We make duct cleaning equipment and sell it through dealers, who train the crews and do the repairs.
We need a tethered robot that drives through rectangular ventilation ducts, brushes them, takes up the dust and shows the operator what it sees.

1. The ducts are 250 to 750 mm high and 400 to 600 mm wide, of dry, dusty galvanised sheet, at up to 40 °C. All four walls are to be brushed.
2. With its brushes off, the robot goes in through an access opening of 400 x 200 mm. It is at most 750 mm long and 12.5 kg, so that one person can carry it.
3. The brushes press on the duct with about 10 N and turn at 400 rpm or more, either way round.
4. It drives at 0.25 m/s or more and pulls 15 m of hose and tether, which weigh 7.5 kg. Some ducts have ramps of up to 30 degrees.
5. It runs from our floor cabinet at 24 V and draws no more than 290 W at rated load. The cabinet has four reversing, current-limited motor channels and an auxiliary 24 V line. The tether fits a 25 mm round panel socket with 14 pins of 10 A.
6. Dust on the duct's floor and in the air leaves through our 50 mm suction hose, which has a 58 mm cuff.
7. The operator needs pictures ahead and behind in a dark duct.
8. A snagged hose snatches with 100 N. A dead robot is hauled out with 300 N.
9. After an overheating trip the brushes must not restart by themselves (EN 60204-1).
10. Dealers change wearing parts with hex keys.
11. We expect to sell 200 a year. The works cost should stay under EUR 1,400 without the cabinet, because the dealers' margin comes on top.
12. We have sheet metal, welding, coating and machining shops. Suppliers cover castings, mouldings, extrusions, rubber, foam, printed parts, boards, motors and bearings.

The designer's answer:

**Reaching a 750 mm ceiling from a 200 mm opening**

The hard pair of needs is the low opening and the high ceiling. A fixed mast won't pass the opening, so the brushes ride on an arm that folds flat. I give them a free radius of 208 mm (hub 34, bristles 174). To touch 750 mm, the shaft must then rise to 542 mm.

My first idea is to hinge the arm at the front of the body. With the hinge 134 mm above the floor and a lift of 78 degrees, that takes an arm of about 420 mm. Folded, the robot would be about 810 mm long from camera to tow eye, which is over the limit. So I hinge it at the back, at y = 265, and the arm folds over the body. Now the front wheels set its length. Their treads reach y = -20, and the bristles must pass in front of them, so the arm needs at least 265 + 20 + 208 = 493 mm. I take 530, which leaves 37 mm. The folded length is 653 mm, and the shaft rises to 134 + 530 sin 78° - 20 cos 78° = 648 mm.

For the lift I compare a geared motor at the hinge with a linear actuator. Head and brushes weigh 2.1 kg, the arm 0.85 kg, and half the actuator 0.37 kg. Level, they need (2.1 x 0.53 + 0.85 x 0.2 + 0.37 x 0.3) x 9.81 = 14 N m, and 10 N against a ceiling adds 5 N m. A gearbox for 19 N m would have to stand on the deck beside the hinge, and would need a worm or a brake to hold the arm. A bought 750 N actuator has a lever of 54 mm with the arm level, so it pushes 19 / 0.054 = 350 N. The lever falls to 39 mm at the top, but there the load is nearly over the hinge. The self-locking screw holds the arm without a brake, and 75 mm of stroke at 8 mm/s takes 9 s.

The actuator's 36 mm tube lies inside the arm when folded. The arm is therefore a channel of 2 mm steel, 42 mm wide and 38 inside. Folded, it lies 10 mm above the deck, while the actuator dips into a 47 mm trough with a deeper well at the back for its foot. The arm hinges on two composite bushes and a steel sleeve, which an M8 bolt clamps between two lugs.

**Pulling the hose**

The hose and tether drag with 30 to 38 N. On dusty sheet I count on a grip of 0.45 to 0.67, so 11.8 kg gives 52 to 78 N. Two driven wheels with half the weight would give 26 to 39 N and could stall, so all four are driven. They steer by skidding. The track of 248 mm exceeds the wheelbase of 200, so the driving grip has a longer lever than the scrub that resists it.

Each 100 mm wheel has a 1.5 N m gear motor, which gives 30 N at the tread, or 120 N in all. Grip gives out first. At the rear axle only 43 mm remain between the motor's plate and the suction duct, too little for an in-line motor. Worm gear motors take 35 mm there and lie along the side walls. Their worms also lock the wheels on a slope. A milled 6061 plate at each motor holds a 6803 bearing for the turned hub. A 3 mm cross pin drives the hub: at a stall of 3.5 N m it sees 3.5 / 0.004 = 875 N over two shear planes.

A crest of 30 degrees rises 100 tan 15° - 50 (1/cos 15° - 1) = 25 mm between the tyres, so the belly lies at 28. Two free rollers at the rear corners reach 156 mm from the middle against the tyres' 138, and keep the rear tyres off the duct's walls.

**Turning two brushes in dust**

A belt up the arm has no room beside the actuator. The brush motor therefore sits in the head, as a bought worm gear motor with a shaft out of each side. It gives 1.6 N m at 500 rpm. Ten newtons at a friction of 0.5 and 208 mm need 1.0 N m. Square flanges outside the head hold sealed bearings, which take the overhang of the brushes.

The drive takes 156 W and gives 84 W, so 72 W become heat. A closed head has about 0.05 m² of skin. At 10 W/m²K it would run some 140 K above the duct. Instead the motor's own fan draws air through 1,830 mm² of slots and two foam pads, and blows it out through a third pad. A foam baffle keeps the warm air from coming round again. A 90 °C cut-out in series with the motor holds itself open until the channel is switched off. The head is aluminium sheet, because its weight counts at the full length of the arm.

Each brush is a polypropylene hub with 76 nylon tufts on an aluminium core. Tufts on the end face reach the side walls. The innermost ones lean inward but must miss head and arm, so their tips stop about 25 mm from the middle.

**Taking up the dust**

A folded 3 mm steel nozzle lies between the rear wheels, which lift it over crests. A rubber lip hangs ahead of its mouth and a strip brush behind it. Two slots in the deck take dust from the air. All lead into one welded duct and a 50 mm spigot. The duct is closed against motors and board.

**Making 200 a year**

A die-cast body with a EUR 40,000 tool would cost EUR 200 a robot in the first year, a seventh of the target. So body, arm and head are laser-cut, bent and welded. Hubs, flanges and journals are turned or milled. Only the intake funnels and filter pockets are printed, in PA12. Drives, wheels, cameras, lamps and bushes are bought.

**Leads, assembly and service**

Ten pins of the tether carry power and four carry signals. One board in the left bay hands the channels on, with a resettable fuse for each wheel motor and for the lift. Five leads to the head share an 8 mm sleeve. It is clipped under the arm's web, bows freely behind the hinge and enters the body through a sealed gland.

The welded body gets its nozzle first, then the wheel drives from above and the hubs from outside, then funnels, actuator and board. Arm and head follow, with deck covers, rollers and brushes last. One M3 screw frees a brush and one M5 screw a wheel. Three screws free the head's floor, behind which the two inlet pads pull out.

**Check against the brief**

- Ducts: height met, with bristles reaching 648 + 208 = 856 mm against 750. Width met, with end tufts reaching 140 + 214 cos 15° = 347 mm from the middle against 300. All four walls in one pass: missed. Ducts over 416 mm high need passes at several arm heights, and a strip of nearly 50 mm between the brushes needs an offset pass.
- Opening of 400 x 200 mm: met, at 312 mm over the rollers and 160 mm high, or about 170 over the sleeve's bow.
- Length 653 mm of 750 and mass 11.8 kg of 12.5: met.
- Brush speed: met at rated torque, at 500 rpm against 400, if 24 V reach the robot; the tether's voltage drop is still to be counted. In a duct 250 mm high the bristles bend by 94 mm against the floor, and in one 400 mm wide the end tufts fold into 60 mm. The torque for both is to be tested, as is the head's temperature in air of 40 °C. The wheel motors' fuses hold 1.1 A cold but less in a warm body, so they must be resized for 1 A.
- Pressing with 10 N: missed with the arm raised, as at the top I estimate 7.1 N m against the 6.6 that would rear the robot. At least 0.5 / (9.81 x 0.2) = 0.25 kg must go over the front axle, and then be tested. With the arm low, a push on the ceiling tips the robot with 10 x 0.295 = 2.95 N m, and the brushes may add 1.6. Without ballast I estimate only about 4 N m of righting moment, so the tail could lift. Two 12 mm steel plates on the deck covers, 0.8 kg over the rear axle, therefore add 0.8 x 9.81 x 0.2 = 1.6 N m, at some cost in tipping on climbs. That makes about 5.6 N m against 4.55. Higher ceilings give the brushes' friction a longer lever, so the tail is to be tested with the weight on.
- Speed: met, at 57 rpm x 0.314 m = 0.30 m/s against 0.25. Pull on the level: to be tested, with 0.45 x (116 - 10) = 48 N of grip at worst against 38 of drag and 5 of brush friction.
- Ramps: missed with the hose dragging on dusty sheet. The slope takes 58 N of at most 67 N of grip, and the worst dust grips with 45, so the robot can slide back. The buyer must say whether crews can always start at the top and hold it on a line; if not, magnets at the wheels have to be worked out. The belly clears a crest by 3 mm, but the heads of the nozzle's front screws by less than 1 mm. At the foot of a ramp the nozzle's rear edge would foul the floor by 1.8 mm and its rear screws by 0.5, so its flange must be shorter and the screws nearer the mouth. The arm must be raised to get onto a ramp, low on steep climbs and high on steep descents; the tipping angles are to be tested.
- Power: met. Wheels 96, lift 24, brushes 156 and auxiliary 12 make 288 W of 290.
- Cabinet, socket and hose: met, at up to 8 of 10 A a pin in the 25 mm socket, and with room for the 58 mm cuff round the 50 mm spigot.
- Dust pick-up: to be tested. The mouth stays 156 - 83 = 73 mm from the walls, and the dust there needs a way to it.
- Pictures: ahead to be tested, with three lamps. The camera looks out between the brushes, and outside their gap of nearly 50 mm it sees through turning bristles. At 78 degrees the head's camera looks up, and the way ahead lies at the edge of its 165 degree view, so that is to be tested. Behind to be tested too: without light the rear camera would show nothing in a dark duct, so a fourth lamp sits below it. Four lamps and two cameras of 1.5 W take 9 W from a 12 V converter of 1 A, within the auxiliary 12 W. The lamp's dome stands 12 mm further out than the camera's lens and shows at the edge of its view, so the test must include glare.
- Pulls: 100 N on the welded spigot met, as its 151 mm seam sees 0.7 MPa at a 1 mm throat against the steel's 235. The tow eye is rated at 75 kg; its 3 mm wall is to be tested at 300 N. The worms lock the wheels, so a dead robot slides out on its tyres.
- No restart by itself: met by the self-holding cut-out and the cabinet's driver, which then drops out until a new start.
- Service with hex keys: met for brushes, wheels, filters, nozzle lip and guide rollers; missed for the arm's bushes. Lock nuts on the rollers and on the arm's two bolts would need a spanner, so their nuts are welded to deck covers, lug and arm. But the bushes are pressed in, and a way to draw them with a hex key has to be worked out.
- Cost: not costed; the sum against EUR 1,400 is due before release. Bent sheet without moulds, bought drives and few printed pieces serve it.

**Pressed bushes and slippery ramps**

The model that follows doesn't yet have a way to draw the bushes, the weight over the front axle, the nozzle's shorter flange and shifted screws, the resized fuses, or a way to the mouth for dust along the walls. All of these hold up its release, and so does the buyer's answer on ramps.

design.py (build123d, millimetres) builds the pieces and their assembly, and ends with product, the parts list, where each made piece names the folder of its shop programs. Its other words: bodies: what moves as one, the first standing still; joins: how the copies of a body hold; joints: a tree, each at 0 in the pose drawn; holds_by: the pair that keeps a setting, or hand, or load; loops: pins that close a linkage; rolls: how it runs on the floor; cables: drawn only; order: each copy with the way it comes from, and how far; show: about six seconds of the product at work; along: threaded on before the wire is fixed; yearly: how many are made in a year; spec: the ratings, loads, sizes and flows of such a product; drives: what moves each axis; tools: tool points with their payload. Part 1 of 3:

FILE: design.py
"""Tethered duct brushing robot: four driven wheels, a lifting arm and two rotary brushes on one cross shaft."""

import functools
import math

from build123d import *


# Stock and screw holes
SHEET, PLATE = 1.5, 2  # all sheet is bent with an inside radius of one thickness
CLEAR = {3: 3.4, 4: 4.5, 5: 5.5, 6: 6.6, 8: 8.4}
PITCH = {3: 0.5, 4: 0.7, 5: 0.8, 6: 1, 8: 1.25}
CLINCH_HOLE = {3: 4.2, 4: 5.4, 8: 10.5}
WASHERS = {5: (5.3, 10, 1), 6: (6.4, 12, 1.6), 8: (8.4, 16, 1.6)}  # ISO 7089
WELD_NUT = {5: (10, 4), 6: (11, 5), 8: (14, 6.5)}  # across flats, height
EDGE = 0.5  # lead-in chamfer
SIDES = (-1, 1)

# Body: the front face lies at y = 0
BODY_W, BODY_L = 194, 290
BODY_Z, RIM_Z, DECK_Z = 26, 106, 110  # foot of the front wall, flanges under the gaskets, top of the covers
FLOOR_Z = 28  # the smooth belly clears the 25 of a 30 degree crest between the axles
REAR_T = 3  # the rear wall tows hose and tether
REAR_Y = BODY_L - REAR_T
SIDE_X = BODY_W / 2
SIDE_FLANGE, END_FLANGE = 15, 24
CHANNEL_W, CHANNEL_Z = 47, 69
CHANNEL_X, SEAM = CHANNEL_W / 2, 0.1  # the channel ends flush in the front wall's notch, with a seam round it
WELL_Y = 190  # behind it the channel is deeper, so that the actuator can lie down
LUG_R, LUG_ANGLE = 11, 22
END_SCREW, SIDE_SCREW = (67, 15), (88, 72)  # cover screws, from the middle and from either end
COVER_SCREWS = [(x, y) for x, inset in (END_SCREW, SIDE_SCREW) for y in (inset, BODY_L - inset)]
SLOT_X, SLOT_Y, SLOT_L, SLOT_W = 56.5, 150, 40, 5  # upper intakes
EAR_X, EAR_W, EAR_ROOT = 86, 26, 12
LUG_NOTCH_Y = 240
GASKET, GASKET_WEB, GASKET_LAP = 3, 6, 0.5  # free thickness, squeezed by a third; width; what presses on the lug
STOP_D, STOP_BORE, STOP_L = 7, 4.3, DECK_Z - PLATE - RIM_Z  # the cover screws clamp through these spacers
BODY_LAMP_Z = 51

# Suction
DUCT_X, DUCT_Y, DUCT_Z = 45, 100, 54
RAMP_Y, RAMP_ANGLE, PLENUM_Z = 252, 60, RIM_Z - 2 * REAR_T
RAMP_END = RAMP_Y + (PLENUM_Z - DUCT_Z) / math.tan(math.radians(RAMP_ANGLE))
DUCT_LINE = [(REAR_Y, PLENUM_Z), (RAMP_END, PLENUM_Z), (RAMP_Y, DUCT_Z), (DUCT_Y, DUCT_Z), (DUCT_Y, FLOOR_Z + SHEET)]
INTAKE_W, INTAKE_L, INTAKE_Y = 80, 22, 220  # between the rear wheels, which lift the nozzle over crests and ribs
NOZZLE_W, NOZZLE_T, NOZZLE_Z, NOZZLE_SOLE, NOZZLE_RAMP, NOZZLE_FLANGE = 182, 3, 18, 62, 25, 20
NOZZLE_TOE = NOZZLE_SOLE / 2 + (FLOOR_Z - NOZZLE_T - NOZZLE_Z) / math.tan(math.radians(NOZZLE_RAMP))  # where a ramp meets its flange
NOZZLE_SCREWS = [(s * x, INTAKE_Y + k * (NOZZLE_TOE + 12)) for s in SIDES for k, x in zip(SIDES, (36, 60))]
MOUTH_W, MOUTH_L, SLIT_OFF = 166, 18, 15.5
LIP_Y, LIP_Z, LIP_T, LIP_EAR = INTAKE_Y - SLIT_OFF, 6, 3, 6  # the rubber lip before the mouth
STRIP_Y, STRIP_Z, STRIP_W, STRIP_H, STRIP_FILL, STRIP_PLAY = INTAKE_Y + SLIT_OFF, NOZZLE_Z + NOZZLE_T, 6, 6.8, 3, 0.2  # the strip brush behind it
SIDE_BRUSH_Y, SIDE_BRUSH_Z, SIDE_BRUSH_W, SIDE_BRUSH_L, SIDE_BRUSH_H, SIDE_BRUSH_FILL = 140, 30, 22, 20, 14, 6
SIDE_BRUSH_SCREWS = [(s * 6, 39) for s in SIDES]
SPIGOT_D, SPIGOT_BORE, SPIGOT_BEAD, SPIGOT_L, SPIGOT_Z = 50, 46, 51.5, 30, 72.5  # takes the 50 mm hose, whose 58 mm cuff clears the foot of a 30 degree slope
BEAD_L, SPIGOT_PILOT = 5, 48
TOW_EYE_AT = (-64, 51)  # takes the cable grip of the tether and the line that hauls the robot out
PORT_X, PORT_W, PORT_L = 35, 12, 24  # where a funnel opens into the duct
FUNNEL_FOOT, FUNNEL_SCREW, FUNNEL_WALL = 3, 21, 2.5
FUNNEL_SCREWS = [(s * PORT_X, SLOT_Y + k * FUNNEL_SCREW) for s in SIDES for k in SIDES]

# Wheels and their drives
TYRE_D, TYRE_W, RIM_D, TREADS = 100, 28, 72, 28
TRACK, FRONT_AXLE, WHEELBASE = 248, 30, 200
AXLES, AXLE_Z = (FRONT_AXLE, FRONT_AXLE + WHEELBASE), TYRE_D / 2
WEIGHT_X, WEIGHT_W, WEIGHT_L, WEIGHT_T, WEIGHT_SCREW = 55.5, 55, 78, 12, 25  # 0.4 kg on each deck cover, over the rear axle, keeps the tail down
WEIGHT_SCREWS = [(WEIGHT_X, AXLES[1] + k * WEIGHT_SCREW) for k in SIDES]
GEARBOX_L, GEARBOX_W, GEARBOX_H, GEARBOX_END = 58, 40, 33, 18  # worm gear motor 58 x 40
GEARBOX_SCREWS = [(x, y) for x in (13, -35) for y in (-15, 15)]
GEARBOX_THREAD, GEARBOX_BOSS, CAN_D, CAN_L, TAG_L, TAG_Y = 8, 13, 36, 50, 5, 11
AXLE_D, AXLE_L, AXLE_PIN_Z, AXLE_PIN_D, AXLE_PIN_L = 8, 15, 10.5, 3, 16  # a cross pin drives each hub and keeps it on: 0.9 of its 6.3 kN at stall
MOTOR_PLATE_W, MOTOR_PLATE_T, PILOT_L, PLATE_RELIEF = 38, 7, 1.5, 21
MOTOR_X = SIDE_X - SHEET - MOTOR_PLATE_T
WHEEL_BEARING = (17, 26, 5)  # 6803
WALL_HOLE = WHEEL_BEARING[1] + 1  # the hub goes in from outside with its bearing on it
HUB_X = SIDE_X - SHEET - WHEEL_BEARING[2]  # the hub's sizes run from its inner end
HUB_D, HUB_FLANGE_D, HUB_FLANGE_T, HUB_HEX, HUB_HEX_D, HUB_HEX_L, HUB_BORE_L = 19, 26, 3, 12, 14, 7.5, 14
HUB_SEAT_L, HUB_PIN_Z = WHEEL_BEARING[2], MOTOR_X + AXLE_PIN_Z - HUB_X
HUB_FACE = (TRACK - TYRE_W) / 2 - HUB_X
RIM_BOSS_L = 12

# Guide rollers
ROLLER_X, ROLLER_Y, ROLLER_D, ROLLER_T, ROLLER_HOLE = 136, 292, 40, 10, 13
ROLLER_BEARING = (5, 16, 5)  # 625
ROLLER_R, ROLLER_GRIP, ROLLER_LIFT = 1.5, 0.05, 9
ROLLER_LIP_D, ROLLER_LIP_L, ROLLER_RAMP = 15.4, 1, 0.6  # the bearing snaps in behind this lip
POST_D, POST_L, POST_BORE = 10, ROLLER_LIFT + ROLLER_LIP_L, 5.3

# Arm: its sizes run from the pivot, with -y along it
PIVOT_Y, PIVOT_Z, ARM_ANGLE = 265, 134, 45
ARM_W, ARM_TOP, ARM_LIP, ARM_L, ROD_PIN = 42, 26, 14, 412, 301
ARM_EAR_L, ARM_EAR_TOP = 62, 21  # the web ends short of the pivot, so that the loom bows freely between two ears
END_PLATE_W, END_PLATE_H, END_PLATE_T, END_PLATE_HOLE = 70, 35, 3, 24
HEAD_BOLTS = [(s * 27.5, z) for s in SIDES for z in (0, 17)]
HARNESS_Z = 11.5  # where the leads enter the head
LOOM_D, WRAP_D, CLIP_REACH, CLIP_T, CLIP_W = 8, 9.5, 12, 1.2, 10
LOOM_Z = ARM_TOP - PLATE - CLIP_T - LOOM_D / 2
WRAP_PITCH, WRAP_GAP, WRAP_TURNS, WRAP_FROM, WRAP_SLANT = 8, 0.8, 20, -110, 4  # from its clip; the slant takes it past the folded actuator
CLIPS = [(-2, 70, 0), (-13, 195, 0), (-5.5, 328, WRAP_SLANT)]  # across and along the arm, and turn; out of the bristles' reach
BOSS_D, BOSS_L, BUSH_D, BUSH_L, BUSH_FLANGE, SLEEVE_D, SLEEVE_BORE = 20, 44.2, 14, 8, 1, 12, 8.2  # flanged bushes to ISO 3547 in an H7 bore
BUSH_LEAD_IN, BUSH_JOINT = 0.6, 0.2
RUN, SLIP = 0.05, 0.04  # play of a running fit and of a locating fit
JOURNAL_D = SLEEVE_D - SLIP
FORK_PLAY = 0.4  # room for paint and bending between the lugs and in the arm; the bolts then draw the cheeks on
SLEEVE_L = CHANNEL_W - FORK_PLAY

# Lift actuator
FOOT_Y, FOOT_Z = 230, 85
TUBE_D, TUBE_FROM, TUBE_TO, TUBE_CAP, ROD_D = 36, 10, 254, 3, 18
EYE_W, EYE_D, FOOT_EYE_D, EYE_PLAY, PIN_D = 16, 8.2, 10.2, 0.5, 8
SHUT, STROKE = 270, 75  # pin to pin at the end switches; a unit 3 longer or shorter still clears pivot boss and channel floor
ROD_L, ROD_NUT_D, ROD_NUT_L = 170, 26, 12
ROD_SLOT_W, ROD_SLOT_L = 3, 13
GLAND_AT, GLAND_TURN = 24, 20
PIN_HEAD_D, PIN_HEAD_T, PIN_END, PIN_GROOVE_D, PIN_GROOVE_W = 12, 1.5, 2.5, 7, 1  # groove for DIN 6799
PIN_GRIP = CHANNEL_W + 2 * PLATE + 1  # with room for the welded channel and its paint
FOOT_SPACER_D, ROD_SPACER_D, ROD_SPACER_BORE = 12, 10, 6.2
FOOT_COLLAR_L = (CHANNEL_W - EYE_W) / 2 - EYE_PLAY
FOOT_SPACER_L = FOOT_COLLAR_L + EYE_W / 2 - EYE_PLAY
ROD_SPACER_L = (ARM_W - FORK_PLAY) / 2 - PLATE
ROD_COLLAR_L = ROD_SPACER_L - EYE_W / 2 - EYE_PLAY

# Head: its sizes run from the brush shaft
REACH, DROP = 530, 20  # the brush shaft along and under the arm's axis
HEAD_W, HEAD_FRONT, HEAD_BOTTOM, HEAD_HEEL = 72, -26, -30, 77
HEAD_TOP, HEAD_BACK = ARM_TOP + DROP, REACH - ARM_L - END_PLATE_T
HEAD_KNEE = HEAD_BOTTOM + HEAD_BACK - HEAD_HEEL  # the back slants at 45 degrees
FACE_SCREWS = [(-30.5, 5), (30.5, 5), (0, -23)]
HEAD_LAMPS = [(-18, 34), (18, 34)]
LEAD_HOLE, LEAD_HOLE_D = (24.5, -22.5), 6  # passes the camera's plug; the slit grommet follows
LAMP_D, LAMP_T, LAMP_DOME, LAMP_STEM, LAMP_STEM_L = 25, 7, 11.5, 8, 14
CAMERA_W, CAMERA_T, CAMERA_OFF, CAMERA_STEP, LENS_D, LENS_L = 40, 14, 17, 30, 14, 12
BRACKET_W, BRACKET_SCREW, CAMERA_TILT = 14, 8, 34
SHELL_FRONT, SHAFT_SLOT = HEAD_FRONT + SHEET, 12  # the gear motor slides in from the front, its shafts along slots that the flanges cover
CARRIER_W, CARRIER_H, CARRIER_T, CARRIER_BAR, CARRIER_POST = 68.5, 28, 4, 14, 9  # the tapped bar behind the face
CARRIER_SCREWS, CARRIER_SINK = [(s * 17, 0) for s in SIDES], 6.9  # countersunk for ISO 10642
HEAD_FLOOR_W, HEAD_LIP_TOP, HEAD_TAB, TAB_SCREWS = HEAD_W - 2 * SHEET - 0.6, -15, 20, [(s * 12, 12) for s in SIDES]  # the floor comes off for the plugs
SHELL_PLAY = 0.6  # added to the holes that lie across the shell's bends

# Cooling air: the motor's fan draws it through the sides and the filters into its face, and blows it out behind the baffle through a third filter
VENT_W, VENT_PITCH = 3, 5
INLETS, INLET_ROWS, INLET_L, INLET_AT = 6, 2, 26, (52.5, 7)
OUTLETS, OUTLET_L, OUTLET_AT = 5, 50, 35
FILTER_W, FILTER_L, FILTER_T, FILTER_GRIP = 30, 65, 8, 0.5  # washable pads: with the head's floor off they pull out of their pockets
POCKET_RIM, POCKET_WALL, POCKET_BAR, POCKET_PEG = 2.5, 1.2, 2, 2
POCKET_PEGS = [(s * (FILTER_W + POCKET_RIM) / 2, 0) for s in SIDES]
OUTLET_FILTER_L = 33  # it comes off with the floor, and is rinsed on it
FOAM_LAP = 1.2  # the shell squeezes the foam in the seams of floor and face by this much
FOAM_W = HEAD_W - 2 * (SHEET - FOAM_LAP)
FLOOR_GASKET_W, FLOOR_GASKET_FROM, FACE_GASKET_W = 10, -22, 4.5
BAFFLE_Y, BAFFLE_T, BAFFLE_WAY_X, BAFFLE_WAY_Z, BAFFLE_WAY_W, BAFFLE_WAY_H, BAFFLE_SLIT = 70, 6, 18.5, -10, 11, 3, 0.4
CUT_OUT_Y, CUT_OUT_L, CUT_OUT_W, CUT_OUT_T, TIE_Y, TIE_W, TIE_T = BAFFLE_Y + BAFFLE_T, 18, 8, 5, 88, 3.6, 1.1  # the self-holding cut-out on the motor's can

# Twin-shaft worm gear motor of the brushes
CASE_W, CASE_H, CASE_FRONT, CASE_BACK, CASE_BOSS_D, CASE_BOSS_L, CASE_THREAD = 45, 41, SHELL_FRONT + CARRIER_T, 22.5, 24, 3, 7
CENTRES, BARREL_D, PAD_W, PAD_H, MOTOR_Y = 22, 22, 40, 14, 28  # the worm's barrel ends in a pad that leaves the motor's air holes open
MOTOR_D, MOTOR_L, MOTOR_TAG = 42, 66, 15  # size 775
SHAFT_D, SHAFT_END, SHAFT_FLAT, SHAFT_FLAT_L = 10, 65, 4.5, 15
MOUNT_L = (HEAD_W - CASE_W) / 2 - SHEET  # standoffs carry it between the shell's walls

# Side flanges: piloted on the gear motor's bosses, their sealed bearings take the overhang of the brushes
FLANGE_W, FLANGE_R, FLANGE_T, FLANGE_BOSS_D, FLANGE_BOSS_L, FLANGE_HOLE = 48, 9, 4, 45, 3.4, 18
FLANGE_SCREWS = [(a * 18, b * 18) for a in SIDES for b in SIDES]
FLANGE_X, FLANGE_SPIGOT_D = CASE_W / 2 + 0.5, 28
FLANGE_SPIGOT_L = HEAD_W / 2 - FLANGE_X
FLANGE_FACE = FLANGE_SPIGOT_L + FLANGE_T
SHAFT_BEARING, BEARING_Z, SEAT_GRIP = (10, 22, 6), 12, 0.01  # 6900 in an M7 seat
CIRCLIP_T, CIRCLIP_B, CIRCLIP_LUG, CIRCLIP_HOLE, CIRCLIP_GAP = 1, 2.5, 4.2, 2, 5.1  # DIN 472 22 x 1 keeps each bearing in its seat
CIRCLIP_GROOVE_D, CIRCLIP_GROOVE_W, CIRCLIP_LAND, BEARING_FLOAT = 23, 1.1, 1.5, 0.2  # groove to DIN 472
CIRCLIP_Z = BEARING_Z - BEARING_FLOAT - CIRCLIP_T
SEAT_Z = CIRCLIP_Z - CIRCLIP_LAND - EDGE

# Brushes: their sizes run from the hub's inner end
BRUSH_X, BRUSH_HUB_D, BRUSH_HUB_L = 50, 68, 90
CORE_L, CORE_FLANGE_D, CORE_FLANGE_T, CORE_NECK_D, CORE_NECK_L = 73, 52, 1.5, 40, 4
BRUSH_BORE, BRUSH_BORE_L, CORE_PLAY = 46, 82, 0.1  # the core stays on the shaft, and a hub slides onto its pilot and head
CORE_PILOT_L, CORE_BOSS_D, CORE_WAIST_D, CORE_WAIST_Z, CORE_HEAD_Z = 4, 26, 16, 18, 65
CORE_D, CORE_BACK, CORE_BORE_Z, CORE_SCREW_Z = BRUSH_BORE - CORE_PLAY, -CORE_FLANGE_T - CORE_NECK_L, SHAFT_END - BRUSH_X, 9
FELT_D, FELT_T = 52, 5  # DIN 5419; it runs 0.1 clear of the flange and shields the bearing from grit
BRUSH_SCREW_Z, BRUSH_SCREW_HOLE, BRUSH_SCREW_R, BRUSH_SCREW_THREAD = 69, 6, 28, (9, 12)  # depths of thread and drilling in the core
FLAT_ANGLE, CORE_TURN = 25, 30  # the shaft's flats above level; from a flat round to the screw of its hub
ROWS, TUFT_PITCH, TUFT_D, TUFT_DEPTH, TUFT_GRIP = 8, 10, 5, 8, 0.2
FIRST_ROW = -180 / ROWS  # the screw lies between two rows
FULL_ROW = [(k + 1, -7 + 1.5 * k) for k in range(8)]  # place in the row, lean of the hole
INNER_ROW = [(k + 1, -11.5) for k in range(3)]  # they sweep in beside head and arm, and just clear both
OUTER_ROW = [(k + 6, 6 + 8 * k) for k in range(3)]
END_RINGS = {"End tuft": (8, 15, [30]), "Fan tuft": (19, 34, [-28, 28]), "Corner tuft": (28, 46, [-16, 16])}  # on the end face: radius, lean of the holes, their angles in each quarter
FILAMENTS, FILAMENT_D, FILAMENT_TURN, FILAMENT_TRIM, BUNDLE_R, NECK_L, NECK_D = 27, 0.7, 137.5, 1.5, 3.2, 17.5, 7.5
TUFT_MOUTH, TUFT_THROUGH = 3, 15  # the steepest hole has left the wall within these lengths, outside and inside
TUFTS = {  # longest filament; half the fan's angle in the plane of the droop and across it; droop at the tip; chords that the bow is drawn in
    "Row tuft": (174, 4, 2, 15, 4), "Inner tuft": (176, 3, 0.6, 22, 4), "Side tuft": (178, 5, 5, 26, 4),
    "Steep row tuft": (174, 4, 2, 4, 2), "Steep inner tuft": (176, 3, 0.6, 6, 2), "Steep side tuft": (178, 5, 5, 8, 3),
    "End tuft": (214, 9, 9, 25, 5), "Fan tuft": (230, 10, 5, 25, 5), "Corner tuft": (228, 14, 5, 29, 5),
}

# Electrics
TRAY_X, TRAY_Z, TRAY_L, TRAY_SCREW = (-82, -45.5, -27), 71, 72, 24
BOARD_X, BOARD_Y, BOARD_W, BOARD_L, BOARD_T, STANDOFF_L = -56, 214, 49, 96, 1.6, 6
BOARD_Z = TRAY_Z + STANDOFF_L
TRAY_SCREWS = [(-PORT_X, BOARD_Y + k * TRAY_SCREW) for k in SIDES]
BOARD_HOLES = [(x, y) for x in (-19.5, 1) for y in (-30, 30)]
PLUGS = {  # middle on the board, ways, JST series
    "tether power": (0, 17, 10, "VH"), "tether signals": (-16, 5, 4, "XH"), "head camera": (-3, 5, 3, "XH"), "lift": (7.5, 5, 2, "XH"), "brush": (18, 5, 2, "VH"),
    "front left": (-18, -19, 2, "XH"), "rear left": (-8, -19, 2, "XH"), "front right": (2, -19, 2, "XH"), "rear right": (12, -19, 2, "XH"),
    "rear camera": (-16, -41, 3, "XH"), "body lamp": (-4, -41, 2, "ZH"), "head lamps": (6, -41, 2, "PH"), "rear lamp": (16, -41, 2, "ZH"),
}
TETHER_PINS = ["LEFT_A", "LEFT_B", "RIGHT_A", "RIGHT_B", "LIFT_A", "LIFT_B", "BRUSH_A", "BRUSH_B", "+24V", "GND", "VIDEO_REAR", "LAMPS_ON", "GND", "VIDEO_HEAD"]
HEAD_BOARD_W, HEAD_BOARD_H, HEAD_BOARD_Z = 48, 24, -13
PILLAR_L, PILLAR_THREAD, PILLAR_STUD, PILLAR_NECK = 6, {6: 4.5, 12: 6}, 6, 0.75  # the depth of a standoff's thread goes by its length
HEAD_BOARD_HOLES = [(s * 19, -1) for s in SIDES]
HEAD_PLUGS = {
    "arm camera": (-6, 6, 3, "PH"), "arm lamps": (5, 6, 2, "PH"), "arm brush": (-1, -4.5, 2, "VH"), "brush motor": (9, -4.5, 2, "VH"),
    "camera": (-10.5, -5, 3, "SH"), "left lamp": (16, 6, 2, "ZH"), "right lamp": (-16, 6, 2, "ZH"),
}
PLUG_PITCH, PLUG_H = {"VH": 3.96, "XH": 2.5, "PH": 2, "ZH": 1.5, "SH": 1}, {"VH": 10, "XH": 7, "PH": 6, "ZH": 4.5, "SH": 4.3}
SOCKET_AT, SOCKET_D, SOCKET_BACK, SOCKET_CUPS = (-64, 78), 25, 8.5, 5
SOCKET_PINS = [(8, 10), (3.2, 4)]  # radius and count of each ring of pins
REAR_CAMERA_AT, REAR_CAMERA_D, REAR_CAMERA_L = (64, 78), 16, 22
REAR_LAMP_AT = (64, 51)
ENTRY_AT, ENTRY_HOLE, HEAD_GROMMET_HOLE = (257, 92), 16.2, 18  # in the channel's walls: the loom's gland on the right, the lift lead's grommet on the left
LIFT_LEAD_D, CAMERA_LEAD_D = 3.4, 2.8
ENTRY_D, ENTRY_PITCH, ENTRY_THREAD_L, ENTRY_BORE = 16, 1.5, 7, 11  # cable gland M16 x 1.5, EN 62444
ENTRY_FLATS, ENTRY_RING, ENTRY_HEX, ENTRY_NECK, ENTRY_H, ENTRY_SEAL_D, ENTRY_NUT = 19, 1, 5.5, 15, 23, 13, (22, 5)

UP = (Align.CENTER, Align.CENTER, Align.MIN)


def sin(angle):
    return math.sin(math.radians(angle))


def cos(angle):
    return math.cos(math.radians(angle))


def tan(angle):
    return math.tan(math.radians(angle))


def at(origin, z, x=None):
    """A place with its z axis along z."""
    return Location(Plane(origin=origin, x_dir=x, z_dir=z))


def rounds(*steps, mode=Mode.ADD):
    """Cylinders about z, each (diameter, from, to)."""
    for d, low, high in steps:
        with Locations((0, 0, low)):
            Cylinder(d / 2, high - low, align=UP, mode=mode)


def block(x, y, z, mode=Mode.ADD):
    """A box between two values on each axis."""
    with Locations((sum(x) / 2, sum(y) / 2, sum(z) / 2)):
        Box(abs(x[1] - x[0]), abs(y[1] - y[0]), abs(z[1] - z[0]), mode=mode)


def holes(d, depth, way, points):
    """Holes that run from each point along the way."""
    with Locations(*[at(p, way) for p in points]):
        Cylinder(d / 2, depth, align=UP, mode=Mode.SUBTRACT)


def rims(builder, *circles):
    """The circular edges about z at each (diameter, height)."""
    return [e for e in builder.edges().filter_by(GeomType.CIRCLE) if any(abs(2 * e.radius - d) < 0.002 and (e.arc_center - Vector(0, 0, z)).length < 0.002 for d, z in circles)]


def corners(sketch, *points):
    return [sketch.vertices().sort_by_distance((*p, 0))[0] for p in points]


def folded(line, t):
    """The section of a bent sheet: the metal lies to the left of the line."""
    ways = [(Vector(*b) - Vector(*a)).normalized() for a, b in zip(line, line[1:])]
    pairs = list(zip(ways[:1] + ways, ways + ways[-1:]))
    other = [(x - t * (a.Y + b.Y) / (1 + a.dot(b)), y + t * (a.X + b.X) / (1 + a.dot(b))) for (x, y), (a, b) in zip(line, pairs)]
    with BuildSketch() as section:
        Polygon(*line, *other[::-1], align=None)
        for p, q, (a, b) in list(zip(line, other, pairs))[1:-1]:
            outside, inside = (p, q) if a.cross(b).Z > 0 else (q, p)
            fillet(corners(section, inside), t)
            fillet(corners(section, outside), 2 * t)
    return section.sketch


def turned(*outline):
    """The half section of a round piece, from (radius, height) points."""
    with BuildSketch(Plane.XZ) as section:
        Polygon(*outline, align=None)
    return section.sketch


# ---------------------------------------------------------------- body


def motor_places():
    """The mounting face of each gear motor: front left, front right, rear left, rear right. The cans point to the middle."""
    return [at((s * MOTOR_X, y, AXLE_Z), (s, 0, 0), (0, end, 0)) for end, y in zip(SIDES, AXLES) for s in SIDES]


def make_tub():
    lip = SIDE_X - SIDE_FLANGE
    with BuildPart() as tub:
        section = folded([(-lip, RIM_Z), (-SIDE_X, RIM_Z), (-SIDE_X, FLOOR_Z), (SIDE_X, FLOOR_Z), (SIDE_X, RIM_Z), (lip, RIM_Z)], SHEET)
        extrude(Plane.XZ.offset(-SHEET) * section, REAR_Y - SHEET, dir=(0, 1, 0))
        for y, way, t in ((0, 1, SHEET), (BODY_L, -1, REAR_T)):  # the flanges of the end walls lie in these steps
            step, bend = y + way * (END_FLANGE + 0.3), RIM_Z - 2 * t
            block((-BODY_W, BODY_W), (y, step), (bend, DECK_Z), Mode.SUBTRACT)
            block((-BODY_W, BODY_W), (step - way * SHEET, step), (bend - 1, DECK_Z), Mode.SUBTRACT)
            for s in SIDES:
                block((s * SIDE_X, s * (SIDE_X - SHEET)), (y + way * 2 * t, step - way * SHEET), (bend, RIM_Z - t))
        with Locations(*[place * Pos(0, 0, MOTOR_PLATE_T) for place in motor_places()]):
            Cylinder(WALL_HOLE / 2, SHEET, align=UP, mode=Mode.SUBTRACT)
            with Locations(*GEARBOX_SCREWS):
                Cylinder(CLEAR[4] / 2, SHEET, align=UP, mode=Mode.SUBTRACT)
        with BuildSketch(Plane.XY.offset(FLOOR_Z)):  # lower intake
            with Locations((0, INTAKE_Y)):
                RectangleRounded(INTAKE_W, INTAKE_L, 4)
            with Locations(*NOZZLE_SCREWS):
                Circle(CLINCH_HOLE[4] / 2)
        extrude(amount=SHEET, mode=Mode.SUBTRACT)
        holes(CLINCH_HOLE[4], SHEET, (0, 0, -1), [(s * x, y, RIM_Z) for s in SIDES for x, y in COVER_SCREWS[2:]])
        for s in SIDES:
            holes(CLINCH_HOLE[3], SHEET, (-s, 0, 0), [(s * SIDE_X, SIDE_BRUSH_Y + y, z) for y, z in SIDE_BRUSH_SCREWS])
    return tub.part


def end_wall(t, foot_z, notch_x, notch_z, openings):
    with BuildPart() as wall:
        extrude(Plane.YZ * folded([(END_FLANGE, RIM_Z), (0, RIM_Z), (0, foot_z)], t), SIDE_X, both=True)
        fillet(wall.edges().filter_by(Axis.Y).group_by(Axis.Z)[0], 2 * SHEET)
        block((-notch_x, notch_x), (0, END_FLANGE), (notch_z, DECK_Z), Mode.SUBTRACT)
        holes(CLINCH_HOLE[4], t, (0, 0, -1), [(s * END_SCREW[0], END_SCREW[1], RIM_Z) for s in SIDES])
        for d, x, z in openings:
            holes(d, t, (0, 1, 0), [(x, 0, z)])
    return wall.part


def make_front_wall():
    return end_wall(SHEET, BODY_Z, CHANNEL_X + PLATE + SEAM, CHANNEL_Z - SHEET - SEAM, [(CLINCH_HOLE[LAMP_STEM], 0, BODY_LAMP_Z)])


def make_rear_wall():  # the lugs rise between its flanges
    openings = [(SPIGOT_PILOT + 0.2, 0, SPIGOT_Z), (SOCKET_D + 0.3, *SOCKET_AT), (REAR_CAMERA_D + 0.3, *REAR_CAMERA_AT), (CLEAR[6], *TOW_EYE_AT), (CLINCH_HOLE[LAMP_STEM], *REAR_LAMP_AT)]
    return end_wall(REAR_T, FLOOR_Z, CHANNEL_X + PLATE, PLENUM_Z, [(d, -x, z) for d, x, z in openings])


def make_channel_side():
    """One wall of the channel with its pivot lug, drawn with x along the body and y up."""
    apex = (PIVOT_Y, PIVOT_Z + LUG_R / sin(LUG_ANGLE))
    foot = (apex[1] - RIM_Z) * tan(LUG_ANGLE)
    floor, heel = CHANNEL_Z - SHEET, apex[1] - (REAR_Y - PIVOT_Y) / tan(LUG_ANGLE)
    with BuildPart() as side:
        with BuildSketch() as outline:
            Polygon((0, floor), (WELL_Y - SHEET, floor), (WELL_Y - SHEET, DUCT_Z), *DUCT_LINE[2::-1], (REAR_Y, heel), apex, (PIVOT_Y - foot, RIM_Z), (0, RIM_Z), align=None)
            fillet(corners(outline, apex), LUG_R)
            fillet(corners(outline, DUCT_LINE[2]), PLATE)
            fillet(corners(outline, DUCT_LINE[1]), 2 * PLATE)
            for point, d in (((PIVOT_Y, PIVOT_Z), CLEAR[8]), ((FOOT_Y, FOOT_Z), EYE_D), (ENTRY_AT, ENTRY_HOLE)):
                with Locations(point):
                    Circle(d / 2, mode=Mode.SUBTRACT)
        extrude(amount=PLATE)
    return side.part


def make_channel_floor():
    with BuildPart() as floor:
        extrude(Plane.YZ * folded([(WELL_Y, DUCT_Z), (WELL_Y, CHANNEL_Z), (0, CHANNEL_Z)], SHEET), CHANNEL_X, both=True)
    return floor.part


def make_duct_top():
    with BuildPart() as top:
        extrude(Plane.YZ * folded(DUCT_LINE, PLATE), DUCT_X - PLATE, both=True)
        with BuildSketch(Plane.XY.offset(DUCT_Z)):
            with Locations(*[(s * PORT_X, SLOT_Y) for s in SIDES]):
                RectangleRounded(PORT_W, PORT_L, 2)
            with Locations(*FUNNEL_SCREWS, *TRAY_SCREWS):
                Circle(CLINCH_HOLE[4] / 2)
        extrude(amount=-PLATE, mode=Mode.SUBTRACT)
    return top.part


def make_duct_side():
    with BuildPart() as side:
        with BuildSketch() as outline:
            Polygon(*DUCT_LINE, (REAR_Y, FLOOR_Z + SHEET), align=None)
            fillet(corners(outline, DUCT_LINE[1], DUCT_LINE[3]), 2 * PLATE)
            fillet(corners(outline, DUCT_LINE[2]), PLATE)
        extrude(amount=PLATE)
    return side.part


def make_hose_spigot():
    inner, pilot, neck, bead = SPIGOT_BORE / 2, SPIGOT_PILOT / 2, SPIGOT_D / 2, SPIGOT_BEAD / 2
    with BuildPart() as spigot:
        revolve(turned((inner, 0), (pilot - EDGE, 0), (pilot, EDGE), (pilot, REAR_T), (neck, REAR_T), (neck, SPIGOT_L - BEAD_L - 2),
                       (bead, SPIGOT_L - BEAD_L), (bead, SPIGOT_L - 3), (neck - EDGE, SPIGOT_L), (inner, SPIGOT_L)), Axis.Z)
    return spigot.part


def make_deck_cover():
    """The right cover with its roller ear; turned over, it is the left one."""
    front, back, tip, notch = ROLLER_Y - EAR_W / 2, ROLLER_Y + EAR_W / 2, ROLLER_X + EAR_W / 2 - 1, CHANNEL_X + PLATE + 0.5
    with BuildPart() as cover:
        with BuildSketch() as outline:
            Polygon((CHANNEL_X, 0), (SIDE_X, 0), (SIDE_X, front), (tip, front), (tip, back), (EAR_X, back), (EAR_X, BODY_L), (notch, BODY_L), (notch, LUG_NOTCH_Y), (CHANNEL_X, LUG_NOTCH_Y), align=None)
            fillet(corners(outline, (tip, front), (tip, back)), EAR_W / 2 - 1)
            fillet(corners(outline, (SIDE_X, front)), EAR_ROOT)
            fillet(corners(outline, (EAR_X, back), (EAR_X, BODY_L)), 5)
            fillet(corners(outline, (CHANNEL_X, 0), (SIDE_X, 0), (notch, BODY_L)), 2)
            with Locations(*COVER_SCREWS, *WEIGHT_SCREWS):
                Circle(CLEAR[4] / 2, mode=Mode.SUBTRACT)
            with Locations((ROLLER_X, ROLLER_Y)):
                Circle(CLEAR[5] / 2, mode=Mode.SUBTRACT)
            with Locations((SLOT_X, SLOT_Y)):
                SlotOverall(SLOT_L, SLOT_W, mode=Mode.SUBTRACT)
        extrude(amount=PLATE / 2, both=True)
    return cover.part


def make_deck_weight():  # tapped for screws from under the cover
    with BuildPart() as weight:
        with BuildSketch():
            RectangleRounded(WEIGHT_W, WEIGHT_L, 5)
            with GridLocations(1, 2 * WEIGHT_SCREW, 1, 2):
                Circle(2, mode=Mode.SUBTRACT)
        extrude(amount=WEIGHT_T)
    return weight.part


def make_cover_gasket():
    notch, inner, outer, bridge = CHANNEL_X + PLATE - GASKET_LAP, CHANNEL_X + GASKET_WEB + 2, SIDE_X - SIDE_FLANGE, SLOT_W / 2 + GASKET_WEB
    with BuildPart() as gasket:
        with BuildSketch():
            Polygon((CHANNEL_X, 1), (SIDE_X - 1, 1), (SIDE_X - 1, BODY_L - 1), (notch, BODY_L - 1), (notch, LUG_NOTCH_Y), (CHANNEL_X, LUG_NOTCH_Y), align=None)
            for a, b in ((END_FLANGE, SLOT_Y - bridge), (SLOT_Y + bridge, BODY_L - END_FLANGE)):
                with Locations(((inner + outer) / 2, (a + b) / 2)):
                    RectangleRounded(outer - inner, b - a, 3, mode=Mode.SUBTRACT)
            with Locations(*COVER_SCREWS):
                Circle(STOP_D / 2, mode=Mode.SUBTRACT)
            with Locations((SLOT_X, SLOT_Y)):
                SlotOverall(SLOT_L + 1, SLOT_W + 1, mode=Mode.SUBTRACT)
        extrude(amount=GASKET / 2, both=True)
    return gasket.part


def make_intake_funnel():  # leads from a cover's slot into the duct
    high, lean, wall = RIM_Z - DUCT_Z, SLOT_X - PORT_X, 2 * FUNNEL_WALL
    with BuildPart() as funnel:
        with BuildSketch():
            RectangleRounded(PORT_W + wall + 1, 2 * FUNNEL_SCREW + 10, 4)
            with Locations((0, FUNNEL_SCREW), (0, -FUNNEL_SCREW)):
                Circle(CLEAR[4] / 2, mode=Mode.SUBTRACT)
        extrude(amount=FUNNEL_FOOT)
        for more, low, mode in ((wall, FUNNEL_FOOT, Mode.ADD), (0, 0, Mode.SUBTRACT)):
            for z, x, w, l in ((low, 0, PORT_W, PORT_L), (2 * FUNNEL_FOOT, 0, PORT_W, PORT_L), (high - FUNNEL_FOOT, lean, SLOT_L + 2, SLOT_W + 3), (high, lean, SLOT_L + 2, SLOT_W + 3)):
                with BuildSketch(Plane.XY.offset(z)):
                    with Locations((x, 0)):
                        RectangleRounded(w + more, l + more, 2 + more / 2)
            loft(ruled=True, mode=mode)
    return funnel.part


def make_floor_nozzle():  # a folded skid: lip and strip brush hang through its slits, and the belly shuts them in
    half = [(NOZZLE_SOLE / 2, NOZZLE_Z), (NOZZLE_TOE, FLOOR_Z - NOZZLE_T), (NOZZLE_TOE + NOZZLE_FLANGE, FLOOR_Z - NOZZLE_T)]
    with BuildPart() as nozzle:
        extrude(Plane.YZ * folded([(INTAKE_Y + s * y, z) for s in SIDES for y, z in half[::s]], NOZZLE_T), NOZZLE_W / 2, both=True)
        with BuildSketch():
            with Locations((0, INTAKE_Y)):
                SlotOverall(MOUTH_W, MOUTH_L)
            with Locations((0, LIP_Y)):
                Rectangle(MOUTH_W, LIP_T)
            with Locations((0, STRIP_Y)):
                Rectangle(MOUTH_W + STRIP_PLAY, STRIP_FILL + STRIP_PLAY)
            with Locations(*NOZZLE_SCREWS):
                Circle((CLEAR[4] + SHELL_PLAY) / 2)
        extrude(amount=FLOOR_Z, mode=Mode.SUBTRACT)
    return nozzle.part


def make_nozzle_end():  # shuts a side of the nozzle
    half = [(NOZZLE_SOLE / 2, NOZZLE_Z), (NOZZLE_TOE, FLOOR_Z - NOZZLE_T), (NOZZLE_TOE, FLOOR_Z)]
    with BuildPart() as end:
        with BuildSketch() as outline:
            Polygon(*[(s * y, z) for s in SIDES for y, z in half[::s]], align=None)
            fillet(outline.vertices().group_by(Axis.Y)[0], 2 * NOZZLE_T)
        extrude(amount=NOZZLE_T)
    return end.part


def make_nozzle_lip():  # it hangs in its slit by two ears
    with BuildPart() as lip:
        block((-MOUTH_W / 2, MOUTH_W / 2), (LIP_Z, STRIP_Z), (-LIP_T / 2, LIP_T / 2))
        block((-MOUTH_W / 2 - LIP_EAR, MOUTH_W / 2 + LIP_EAR), (STRIP_Z, FLOOR_Z), (-LIP_T / 2, LIP_T / 2))
    return lip.part


def make_strip_holder():
    with BuildPart() as holder:
        with Locations((0, 0, STRIP_Z)):
            Box(MOUTH_W + 2, STRIP_W, STRIP_H, align=UP)
            Box(MOUTH_W, STRIP_FILL, STRIP_H - 1, align=UP, mode=Mode.SUBTRACT)  # the ends are pinched shut
    return holder.part


def bristle_row(length, width, free, held):
    """Bristles that stand on the floor, in bunches of 3 mm"""
    with BuildPart() as bristles:
        Box(length, width, free + held, align=UP)
        with GridLocations(3, 1, round(length / 3) - 1, 1):
            Box(0.6, width, free - 0.5, align=UP, mode=Mode.SUBTRACT)
    return bristles.part


def make_strip_bristles():
    return bristle_row(MOUTH_W, STRIP_FILL, STRIP_Z, STRIP_H - 1)


def make_side_brush_block():
    """On the side wall between the wheels, above the belly: only its bristles meet a crest."""
    with BuildPart() as back:
        with Locations((0, 0, SIDE_BRUSH_Z)):
            Box(SIDE_BRUSH_W, SIDE_BRUSH_L, SIDE_BRUSH_H, align=UP)
            chamfer(back.edges().filter_by(Axis.X), 1.5)
            Box(SIDE_BRUSH_W - 2, SIDE_BRUSH_FILL, SIDE_BRUSH_H / 2, align=UP, mode=Mode.SUBTRACT)
        holes(CLEAR[3], SIDE_BRUSH_W, (1, 0, 0), [(-SIDE_BRUSH_W / 2, y, z) for y, z in SIDE_BRUSH_SCREWS])
    return back.part


def make_side_brush_bristles():
    return bristle_row(SIDE_BRUSH_W - 2, SIDE_BRUSH_FILL, SIDE_BRUSH_Z, SIDE_BRUSH_H / 2)


def make_board_tray():
    edge, web, toe = TRAY_X
    with BuildPart() as tray:
        extrude(Plane.XZ.offset(-BOARD_Y) * folded([(edge, TRAY_Z), (web, TRAY_Z), (web, DUCT_Z), (toe, DUCT_Z)], SHEET), TRAY_L / 2, both=True)
        holes(CLEAR[4], SHEET, (0, 0, 1), [(x, y, DUCT_Z) for x, y in TRAY_SCREWS])
        holes(CLINCH_HOLE[3], SHEET, (0, 0, 1), [(BOARD_X + x, BOARD_Y + y, TRAY_Z) for x, y in BOARD_HOLES])
    return tray.part


def bare_board(width, length, screws):
    with BuildPart() as board:
        with BuildSketch():
            Rectangle(width, length)
            with Locations(*screws):
                Circle(1.6, mode=Mode.SUBTRACT)
        extrude(amount=BOARD_T)
    return board.part


def make_power_board():
    return bare_board(BOARD_W, BOARD_L, BOARD_HOLES)


# ---------------------------------------------------------------- wheels and rollers


def make_motor_plate():
    _, seat, width = WHEEL_BEARING
    with BuildPart() as plate:
        with BuildSketch():
            with Locations((GEARBOX_END - GEARBOX_L / 2, 0)):
                Rectangle(GEARBOX_L, MOTOR_PLATE_W)
            with Locations(*GEARBOX_SCREWS):
                Circle(CLEAR[4] / 2, mode=Mode.SUBTRACT)
        extrude(amount=MOTOR_PLATE_T)
        rounds((GEARBOX_BOSS, 0, PILOT_L), (PLATE_RELIEF, PILOT_L, MOTOR_PLATE_T), (seat, MOTOR_PLATE_T - width, MOTOR_PLATE_T), mode=Mode.SUBTRACT)
        chamfer(rims(plate, (seat, MOTOR_PLATE_T)), 0.3)
    return plate.part


def make_gear_motor():
    middle, back = GEARBOX_END - GEARBOX_L / 2, GEARBOX_END - GEARBOX_L
    with BuildPart() as motor:
        with BuildSketch():
            with Locations((middle, 0)):
                RectangleRounded(GEARBOX_L, GEARBOX_W, 3)
        extrude(amount=-GEARBOX_H)
        rounds((GEARBOX_BOSS - RUN, 0, 1))
        with Locations(at((back, 0, -GEARBOX_H / 2), (-1, 0, 0), (0, 1, 0))):
            rounds((CAN_D, 0, CAN_L), (13, CAN_L, CAN_L + 2.5))
            for s in SIDES:
                block((s * TAG_Y - 0.25, s * TAG_Y + 0.25), (-1.4, 1.4), (CAN_L, CAN_L + TAG_L))
        rounds((AXLE_D + 0.1, -25, 1), mode=Mode.SUBTRACT)
        holes(4, GEARBOX_THREAD, (0, 0, -1), GEARBOX_SCREWS)
    return motor.part


def make_gear_motor_shaft():
    with BuildPart() as shaft:
        rounds((AXLE_D - 0.02, -25, AXLE_L))
        chamfer(shaft.edges().group_by(Axis.Z)[-1], 0.4)
        holes(AXLE_PIN_D, AXLE_D, (0, 1, 0), [(0, -AXLE_D / 2, AXLE_PIN_Z)])
    return shaft.part


def make_wheel_hub():
    seat, end = WHEEL_BEARING[0], HUB_FACE + HUB_HEX_L
    with BuildPart() as hub:
        rounds((seat, 0, HUB_SEAT_L), (HUB_D, HUB_SEAT_L, HUB_FACE), (HUB_FLANGE_D, HUB_FACE - HUB_FLANGE_T, HUB_FACE), (HUB_HEX_D, HUB_FACE, end))
        chamfer(rims(hub, (seat, 0), (HUB_HEX_D, end), (HUB_FLANGE_D, HUB_FACE), (HUB_FLANGE_D, HUB_FACE - HUB_FLANGE_T)), EDGE)
        with BuildSketch(Plane.XY.offset(HUB_FACE)):  # the 12 mm hexagon that drives the rim
            Circle(HUB_FLANGE_D / 2)
            RegularPolygon((HUB_HEX - RUN) / 2, 6, major_radius=False, mode=Mode.SUBTRACT)
        extrude(amount=HUB_HEX_L, mode=Mode.SUBTRACT)
        rounds((AXLE_D, 0, HUB_BORE_L), (5, HUB_BORE_L, end), mode=Mode.SUBTRACT)
        chamfer(rims(hub, (AXLE_D, 0)), EDGE)
        holes(AXLE_PIN_D, HUB_D, (0, 1, 0), [(0, -HUB_D / 2, HUB_PIN_Z)])
    return hub.part


def make_tyre():
    r, bead, edge = TYRE_D / 2, RIM_D / 2, 2.5
    shoulder = TYRE_W / 2 - edge
    with BuildPart() as tyre:
        rounds((TYRE_D, 0, TYRE_W))
        fillet(tyre.edges().filter_by(GeomType.CIRCLE), edge)
        revolve(turned((0, 0), (bead + 2, 0), (bead + 2, 2), (bead, 2), (bead, TYRE_W - 2), (bead + 2, TYRE_W - 2), (bead + 2, TYRE_W), (0, TYRE_W)), Axis.Z, mode=Mode.SUBTRACT)
        for z in (TYRE_W / 2 - 2, TYRE_W / 2 + 1):  # two grooves beside the centre rib
            revolve(turned((r - 1.5, z), (r + 1, z), (r + 1, z + 1), (r - 1.5, z + 1)), Axis.Z, mode=Mode.SUBTRACT)
        with BuildSketch(*[Plane(origin=((r - 1.6) * cos(a), (r - 1.6) * sin(a), TYRE_W / 2), x_dir=(0, 0, s), z_dir=(cos(a), sin(a), 0)) for a in (360 * k / TREADS for k in range(TREADS)) for s in SIDES]):
            Polygon((shoulder, -3.8), (shoulder, -2.6), (7.5, -1.4), (4.6, 2.2), (4.2, 7), (3.2, 7), (3.4, 1.8), (6.8, -2.4), align=None)  # swept groove
            Polygon((shoulder, 1.6), (shoulder, 2.8), (7.8, 4), (7.4, 2.9), align=None)  # sipe
        extrude(amount=3, mode=Mode.SUBTRACT)
    return tyre.part


def make_rim():
    r, w = RIM_D / 2, TYRE_W
    with BuildPart() as rim:
        revolve(turned((2.7, 0), (12, 0), (12, 14), (r - 2.5, 20), (r - 2.5, 0.5), (r + 2, 0.5), (r + 2, 2), (r, 2), (r, w - 2), (r + 2, w - 2), (r + 2, w), (r - 2.5, w), (r - 3, 25), (12, 20), (8, 20), (8, RIM_BOSS_L), (2.7, RIM_BOSS_L)), Axis.Z)
        with BuildSketch():
            with PolarLocations(23, 6):
                Circle(8)
        extrude(amount=w, mode=Mode.SUBTRACT)
        with BuildSketch():
            RegularPolygon(HUB_HEX / 2, 6, major_radius=False)
        extrude(amount=HUB_HEX_L + 0.5, mode=Mode.SUBTRACT)
    return rim.part


def make_guide_roller():
    _, seat, width = ROLLER_BEARING
    with BuildPart() as roller:
        rounds((ROLLER_D, 0, ROLLER_T))
        fillet(roller.edges().filter_by(GeomType.CIRCLE), ROLLER_R)
        r, lip, floor = (seat - ROLLER_GRIP) / 2, ROLLER_LIP_D / 2, ROLLER_LIP_L + width
        revolve(turned((0, 0), (lip + 0.3, 0), (lip, 0.3), (lip, ROLLER_LIP_L - ROLLER_RAMP), (r, ROLLER_LIP_L), (r, floor), (0, floor)), Axis.Z, mode=Mode.SUBTRACT)
        rounds((ROLLER_HOLE, floor, ROLLER_T), mode=Mode.SUBTRACT)
    return roller.part


def make_roller_post():
    return make_ring(POST_BORE, POST_D, 0, POST_L)


# ---------------------------------------------------------------- arm and actuator


def make_arm():
    x = ARM_W / 2
    touch = math.degrees(math.atan2(ARM_EAR_TOP, -ARM_EAR_L) - math.acos(ARM_LIP / math.hypot(ARM_EAR_L, ARM_EAR_TOP)))  # where an ear's edge runs into its round end
    with BuildPart() as arm:
        extrude(Plane.XZ.offset(-ARM_TOP) * folded([(x, -ARM_LIP), (x, ARM_TOP), (-x, ARM_TOP), (-x, -ARM_LIP)], PLATE), ARM_L + ARM_TOP, dir=(0, -1, 0))
        chamfer(arm.edges().filter_by(Axis.X).group_by(Axis.Z)[0].group_by(Axis.Y)[0], ARM_TOP + ARM_LIP - END_PLATE_H)
        with BuildSketch(Plane.YZ):
            Polygon((-ARM_EAR_L, ARM_TOP), (-ARM_EAR_L, ARM_EAR_TOP), (ARM_LIP * cos(touch), ARM_LIP * sin(touch)), (0, -ARM_LIP), (ARM_TOP, -ARM_LIP), (ARM_TOP, ARM_TOP), align=None)
            Circle(ARM_LIP, mode=Mode.SUBTRACT)
        extrude(amount=x, both=True, mode=Mode.SUBTRACT)
        holes(BOSS_D + 0.2, ARM_W, (1, 0, 0), [(-x, 0, 0)])
        holes(ROD_SPACER_BORE, ARM_W, (1, 0, 0), [(-x, -ROD_PIN, 0)])
        holes(4, PLATE, (0, 0, -1), [(across + CLIP_REACH * cos(turn), CLIP_REACH * sin(turn) - y, ARM_TOP) for across, y, turn in CLIPS])
    return arm.part

def make_arm_end_plate():
    with BuildPart() as plate:
        with BuildSketch():
            with Locations((0, ARM_TOP - END_PLATE_H / 2)):
                RectangleRounded(END_PLATE_W, END_PLATE_H, 3)
            with Locations(*HEAD_BOLTS):
                Circle(CLEAR[4] / 2, mode=Mode.SUBTRACT)
            with Locations((0, HARNESS_Z)):
                Circle(END_PLATE_HOLE / 2, mode=Mode.SUBTRACT)
        extrude(amount=END_PLATE_T)
    return plate.part


def sleeve(d, bore, length, edge=0.3):
    with BuildPart() as tube:
        rounds((d, 0, length))
        rounds((bore, 0, length), mode=Mode.SUBTRACT)
        chamfer(rims(tube, (d, 0), (d, length)), edge)
    return tube.part


def make_pivot_boss():
    with BuildPart() as boss:
        add(sleeve(BOSS_D, BUSH_D, BOSS_L))
        chamfer(rims(boss, (BUSH_D, 0), (BUSH_D, BOSS_L)), BUSH_FLANGE)
    return boss.part


def make_pivot_sleeve():
    return sleeve(JOURNAL_D, SLEEVE_BORE, SLEEVE_L, EDGE)


def make_pivot_bush():  # sold oversize, it takes its size from the boss
    with BuildPart() as bush:
        rounds((BUSH_D, -BUSH_L, 0))
        chamfer(rims(bush, (BUSH_D, -BUSH_L)), BUSH_LEAD_IN, BUSH_LEAD_IN * tan(20), reference=bush.faces().filter_by(GeomType.CYLINDER)[0])
        rounds((BOSS_D, 0, BUSH_FLANGE))
        rounds((SLEEVE_D, -BUSH_L, BUSH_FLANGE), mode=Mode.SUBTRACT)
        fillet(rims(bush, (SLEEVE_D, BUSH_FLANGE)), 0.9 * BUSH_FLANGE)
        block((-BUSH_JOINT / 2, BUSH_JOINT / 2), (-BOSS_D, 0), (-BUSH_L, BUSH_FLANGE), Mode.SUBTRACT)
    return bush.part


def eye_spacer(d, collar, eye, bore, length):
    """A collar with a journal that sits in an eye of the actuator, and goes into the fork with it."""
    with BuildPart() as spacer:
        rounds((d, 0, collar), (eye - 2 * RUN, 0, length))
        chamfer(rims(spacer, (d, 0)), EDGE)
        chamfer(rims(spacer, (eye - 2 * RUN, length)), 0.3)
        rounds((bore, 0, length), mode=Mode.SUBTRACT)
    return spacer.part


def make_foot_spacer():
    return eye_spacer(FOOT_SPACER_D, FOOT_COLLAR_L, FOOT_EYE_D, EYE_D, FOOT_SPACER_L)


def make_foot_pin():
    d, end = PIN_D - RUN, PIN_GRIP + PIN_END
    with BuildPart() as pin:
        rounds((PIN_HEAD_D, -PIN_HEAD_T, 0), (d, 0, PIN_GRIP), (PIN_GROOVE_D, 0, end), (d, PIN_GRIP + PIN_GROOVE_W, end))
        chamfer(rims(pin, (d, end)), EDGE)
    return pin.part


def make_rod_spacer():
    return eye_spacer(ROD_SPACER_D, ROD_COLLAR_L, EYE_D, ROD_SPACER_BORE, ROD_SPACER_L)


def make_actuator_tube():
    with BuildPart() as tube:
        rounds((TUBE_D, TUBE_FROM, TUBE_TO - TUBE_CAP))
        fillet(rims(tube, (TUBE_D, TUBE_FROM)), 2)
        chamfer(rims(tube, (TUBE_D, TUBE_TO - TUBE_CAP)), 0.8)
        with BuildSketch(Plane.YZ):
            SlotCenterPoint((0, TUBE_FROM / 2), (0, 0), ROD_D)
            Circle(FOOT_EYE_D / 2, mode=Mode.SUBTRACT)
        extrude(amount=EYE_W / 2, both=True)
        rounds((ROD_NUT_D + 0.2, SHUT - ROD_L, SHUT - ROD_L + STROKE + ROD_NUT_L), (ROD_D + 0.2, SHUT - ROD_L, TUBE_TO), mode=Mode.SUBTRACT)
    return tube.part


def make_actuator_cap():
    with BuildPart() as cap:
        rounds((TUBE_D - 1.6, TUBE_TO - TUBE_CAP, TUBE_TO))
        fillet(rims(cap, (TUBE_D - 1.6, TUBE_TO)), 1.5)
        rounds((ROD_D + 0.2, 0, TUBE_TO), mode=Mode.SUBTRACT)
    return cap.part


GLAND = at((TUBE_D / 2 * sin(GLAND_TURN), -TUBE_D / 2 * cos(GLAND_TURN), GLAND_AT), (sin(GLAND_TURN), -cos(GLAND_TURN), 0))


def make_actuator_gland():
    with BuildPart() as gland:
        rounds((9, 0, 2))
        fillet(rims(gland, (9, 2)), 1.2)
        rounds((3.5, 0, 2), mode=Mode.SUBTRACT)
    return gland.part


def make_actuator_rod():
    """Drawn from its pin."""
    with BuildPart() as rod:
        rounds((ROD_D, -ROD_L, -16), (ROD_D - 1, -16, 8), (ROD_NUT_D, -ROD_L, ROD_NUT_L - ROD_L))
        chamfer(rims(rod, (ROD_D - 1, 8)), 2)
        for s in SIDES:
            block((s * EYE_W / 2, s * ROD_D), (-ROD_D, ROD_D), (-8, 8), Mode.SUBTRACT)
        block((-ROD_SLOT_W / 2, ROD_SLOT_W / 2), (-ROD_D, ROD_D), (-ROD_SLOT_L, 8), Mode.SUBTRACT)  # the end is forked
        holes(EYE_D, ROD_D, (1, 0, 0), [(-ROD_D / 2, 0, 0)])
    return rod.part


# ---------------------------------------------------------------- head


def make_head_shell():
    x = HEAD_W / 2
    with BuildPart() as shell:
        extrude(Plane.XZ.offset(-SHELL_FRONT) * folded([(x, HEAD_BOTTOM), (x, HEAD_TOP), (-x, HEAD_TOP), (-x, HEAD_BOTTOM)], SHEET), HEAD_BACK - SHELL_FRONT, dir=(0, 1, 0))
        with BuildSketch(Plane.YZ):
            Polygon((HEAD_HEEL, HEAD_BOTTOM), (HEAD_BACK, HEAD_BOTTOM), (HEAD_BACK, HEAD_KNEE), align=None)
            Circle((FLANGE_SPIGOT_D + 0.4 + SHELL_PLAY) / 2)
            Rectangle(-HEAD_FRONT, SHAFT_SLOT, align=(Align.MAX, Align.CENTER))
            with Locations(*FLANGE_SCREWS):
                Circle((CLEAR[3] + SHELL_PLAY) / 2)
            with Locations(INLET_AT), GridLocations(VENT_PITCH, INLET_L + VENT_W, INLETS, INLET_ROWS):
                SlotOverall(INLET_L, VENT_W, rotation=90)
            with Locations(INLET_AT), Locations(*POCKET_PEGS):
                Circle(POCKET_PEG / 2 + 0.2)
        extrude(amount=x, both=True, mode=Mode.SUBTRACT)
    return shell.part


SLANT = at((0, HEAD_BACK, HEAD_KNEE + SHEET / cos(45)), (0, 1, -1), (1, 0, 0))  # where the floor lies on the back's tab; y runs down the slant


def make_head_back():
    knee, toe = SLANT.position, (SLANT * Pos(0, HEAD_TAB)).position
    with BuildPart() as back:
        extrude(Plane.YZ * folded([(toe.Y, toe.Z), (knee.Y, knee.Z), (HEAD_BACK, HEAD_TOP - SHEET)], SHEET), HEAD_W / 2 - SHEET, both=True)
        fillet(back.edges().filter_by(Axis.Y).group_by(Axis.Z)[-1], SHEET)
        holes(CLINCH_HOLE[4], SHEET, (0, -1, 0), [(x, HEAD_BACK, z + DROP) for x, z in HEAD_BOLTS])
        holes(HEAD_GROMMET_HOLE, SHEET, (0, -1, 0), [(0, HEAD_BACK, HARNESS_Z + DROP)])
        with Locations(SLANT), Locations(*TAB_SCREWS):
            Cylinder(CLINCH_HOLE[4] / 2, 4 * SHEET, mode=Mode.SUBTRACT)
    return back.part


def make_head_floor():
    with BuildPart() as floor:
        extrude(Plane.YZ * folded([(SHELL_FRONT, HEAD_LIP_TOP), (SHELL_FRONT, HEAD_BOTTOM), (HEAD_HEEL, HEAD_BOTTOM), (HEAD_BACK, HEAD_KNEE)], SHEET), HEAD_FLOOR_W / 2, both=True)
        block((LEAD_HOLE[0] - 5, HEAD_W), (SHELL_FRONT, 0), (HEAD_BOTTOM + 2 * SHEET + 0.3, 0), Mode.SUBTRACT)  # the lip passes under the camera's grommet
        holes(CLINCH_HOLE[4], SHEET, (0, 1, 0), [(x, SHELL_FRONT, z) for x, z in FACE_SCREWS[2:]])
        with BuildSketch(Plane(SLANT)):
            with Locations(*TAB_SCREWS):
                Circle((CLEAR[4] + SHELL_PLAY) / 2)
            with Locations((0, OUTLET_AT)), GridLocations(1, VENT_PITCH, 1, OUTLETS):
                SlotOverall(OUTLET_L, VENT_W)
        extrude(amount=2 * SHEET, both=True, mode=Mode.SUBTRACT)
    return floor.part


def make_filter_pocket():  # on the shell's wall over the inlets, open toward the floor
    deep, window = FILTER_T - FILTER_GRIP, FILTER_W / 2 - POCKET_BAR
    with BuildPart() as pocket:
        block((-FILTER_W / 2 - POCKET_RIM, FILTER_W / 2 + POCKET_RIM), (-FILTER_L / 2, FILTER_L / 2 + POCKET_RIM), (0, deep + POCKET_WALL))
        Box(FILTER_W, FILTER_L, deep, align=UP, mode=Mode.SUBTRACT)
        for span in ((-FILTER_L / 2, -POCKET_BAR), (POCKET_BAR, FILTER_L / 2 - POCKET_BAR)):  # a finger draws the pad down the lower window
            block((-window, window), span, (deep, deep + POCKET_WALL), Mode.SUBTRACT)
        with Locations(*POCKET_PEGS):
            rounds((POCKET_PEG, -SHEET, 0))
    return pocket.part


def foam_pad(width, length, t):
    with BuildPart() as pad:
        Box(width, length, t, align=UP)
    return pad.part


def make_air_filter():  # open-pored foam
    return foam_pad(FILTER_W, FILTER_L, FILTER_T)


def make_outlet_filter():  # open-pored foam
    return foam_pad(FOAM_W, OUTLET_FILTER_L, GASKET)


def make_floor_gasket():
    return foam_pad(FLOOR_GASKET_W, BAFFLE_Y - FLOOR_GASKET_FROM, GASKET)
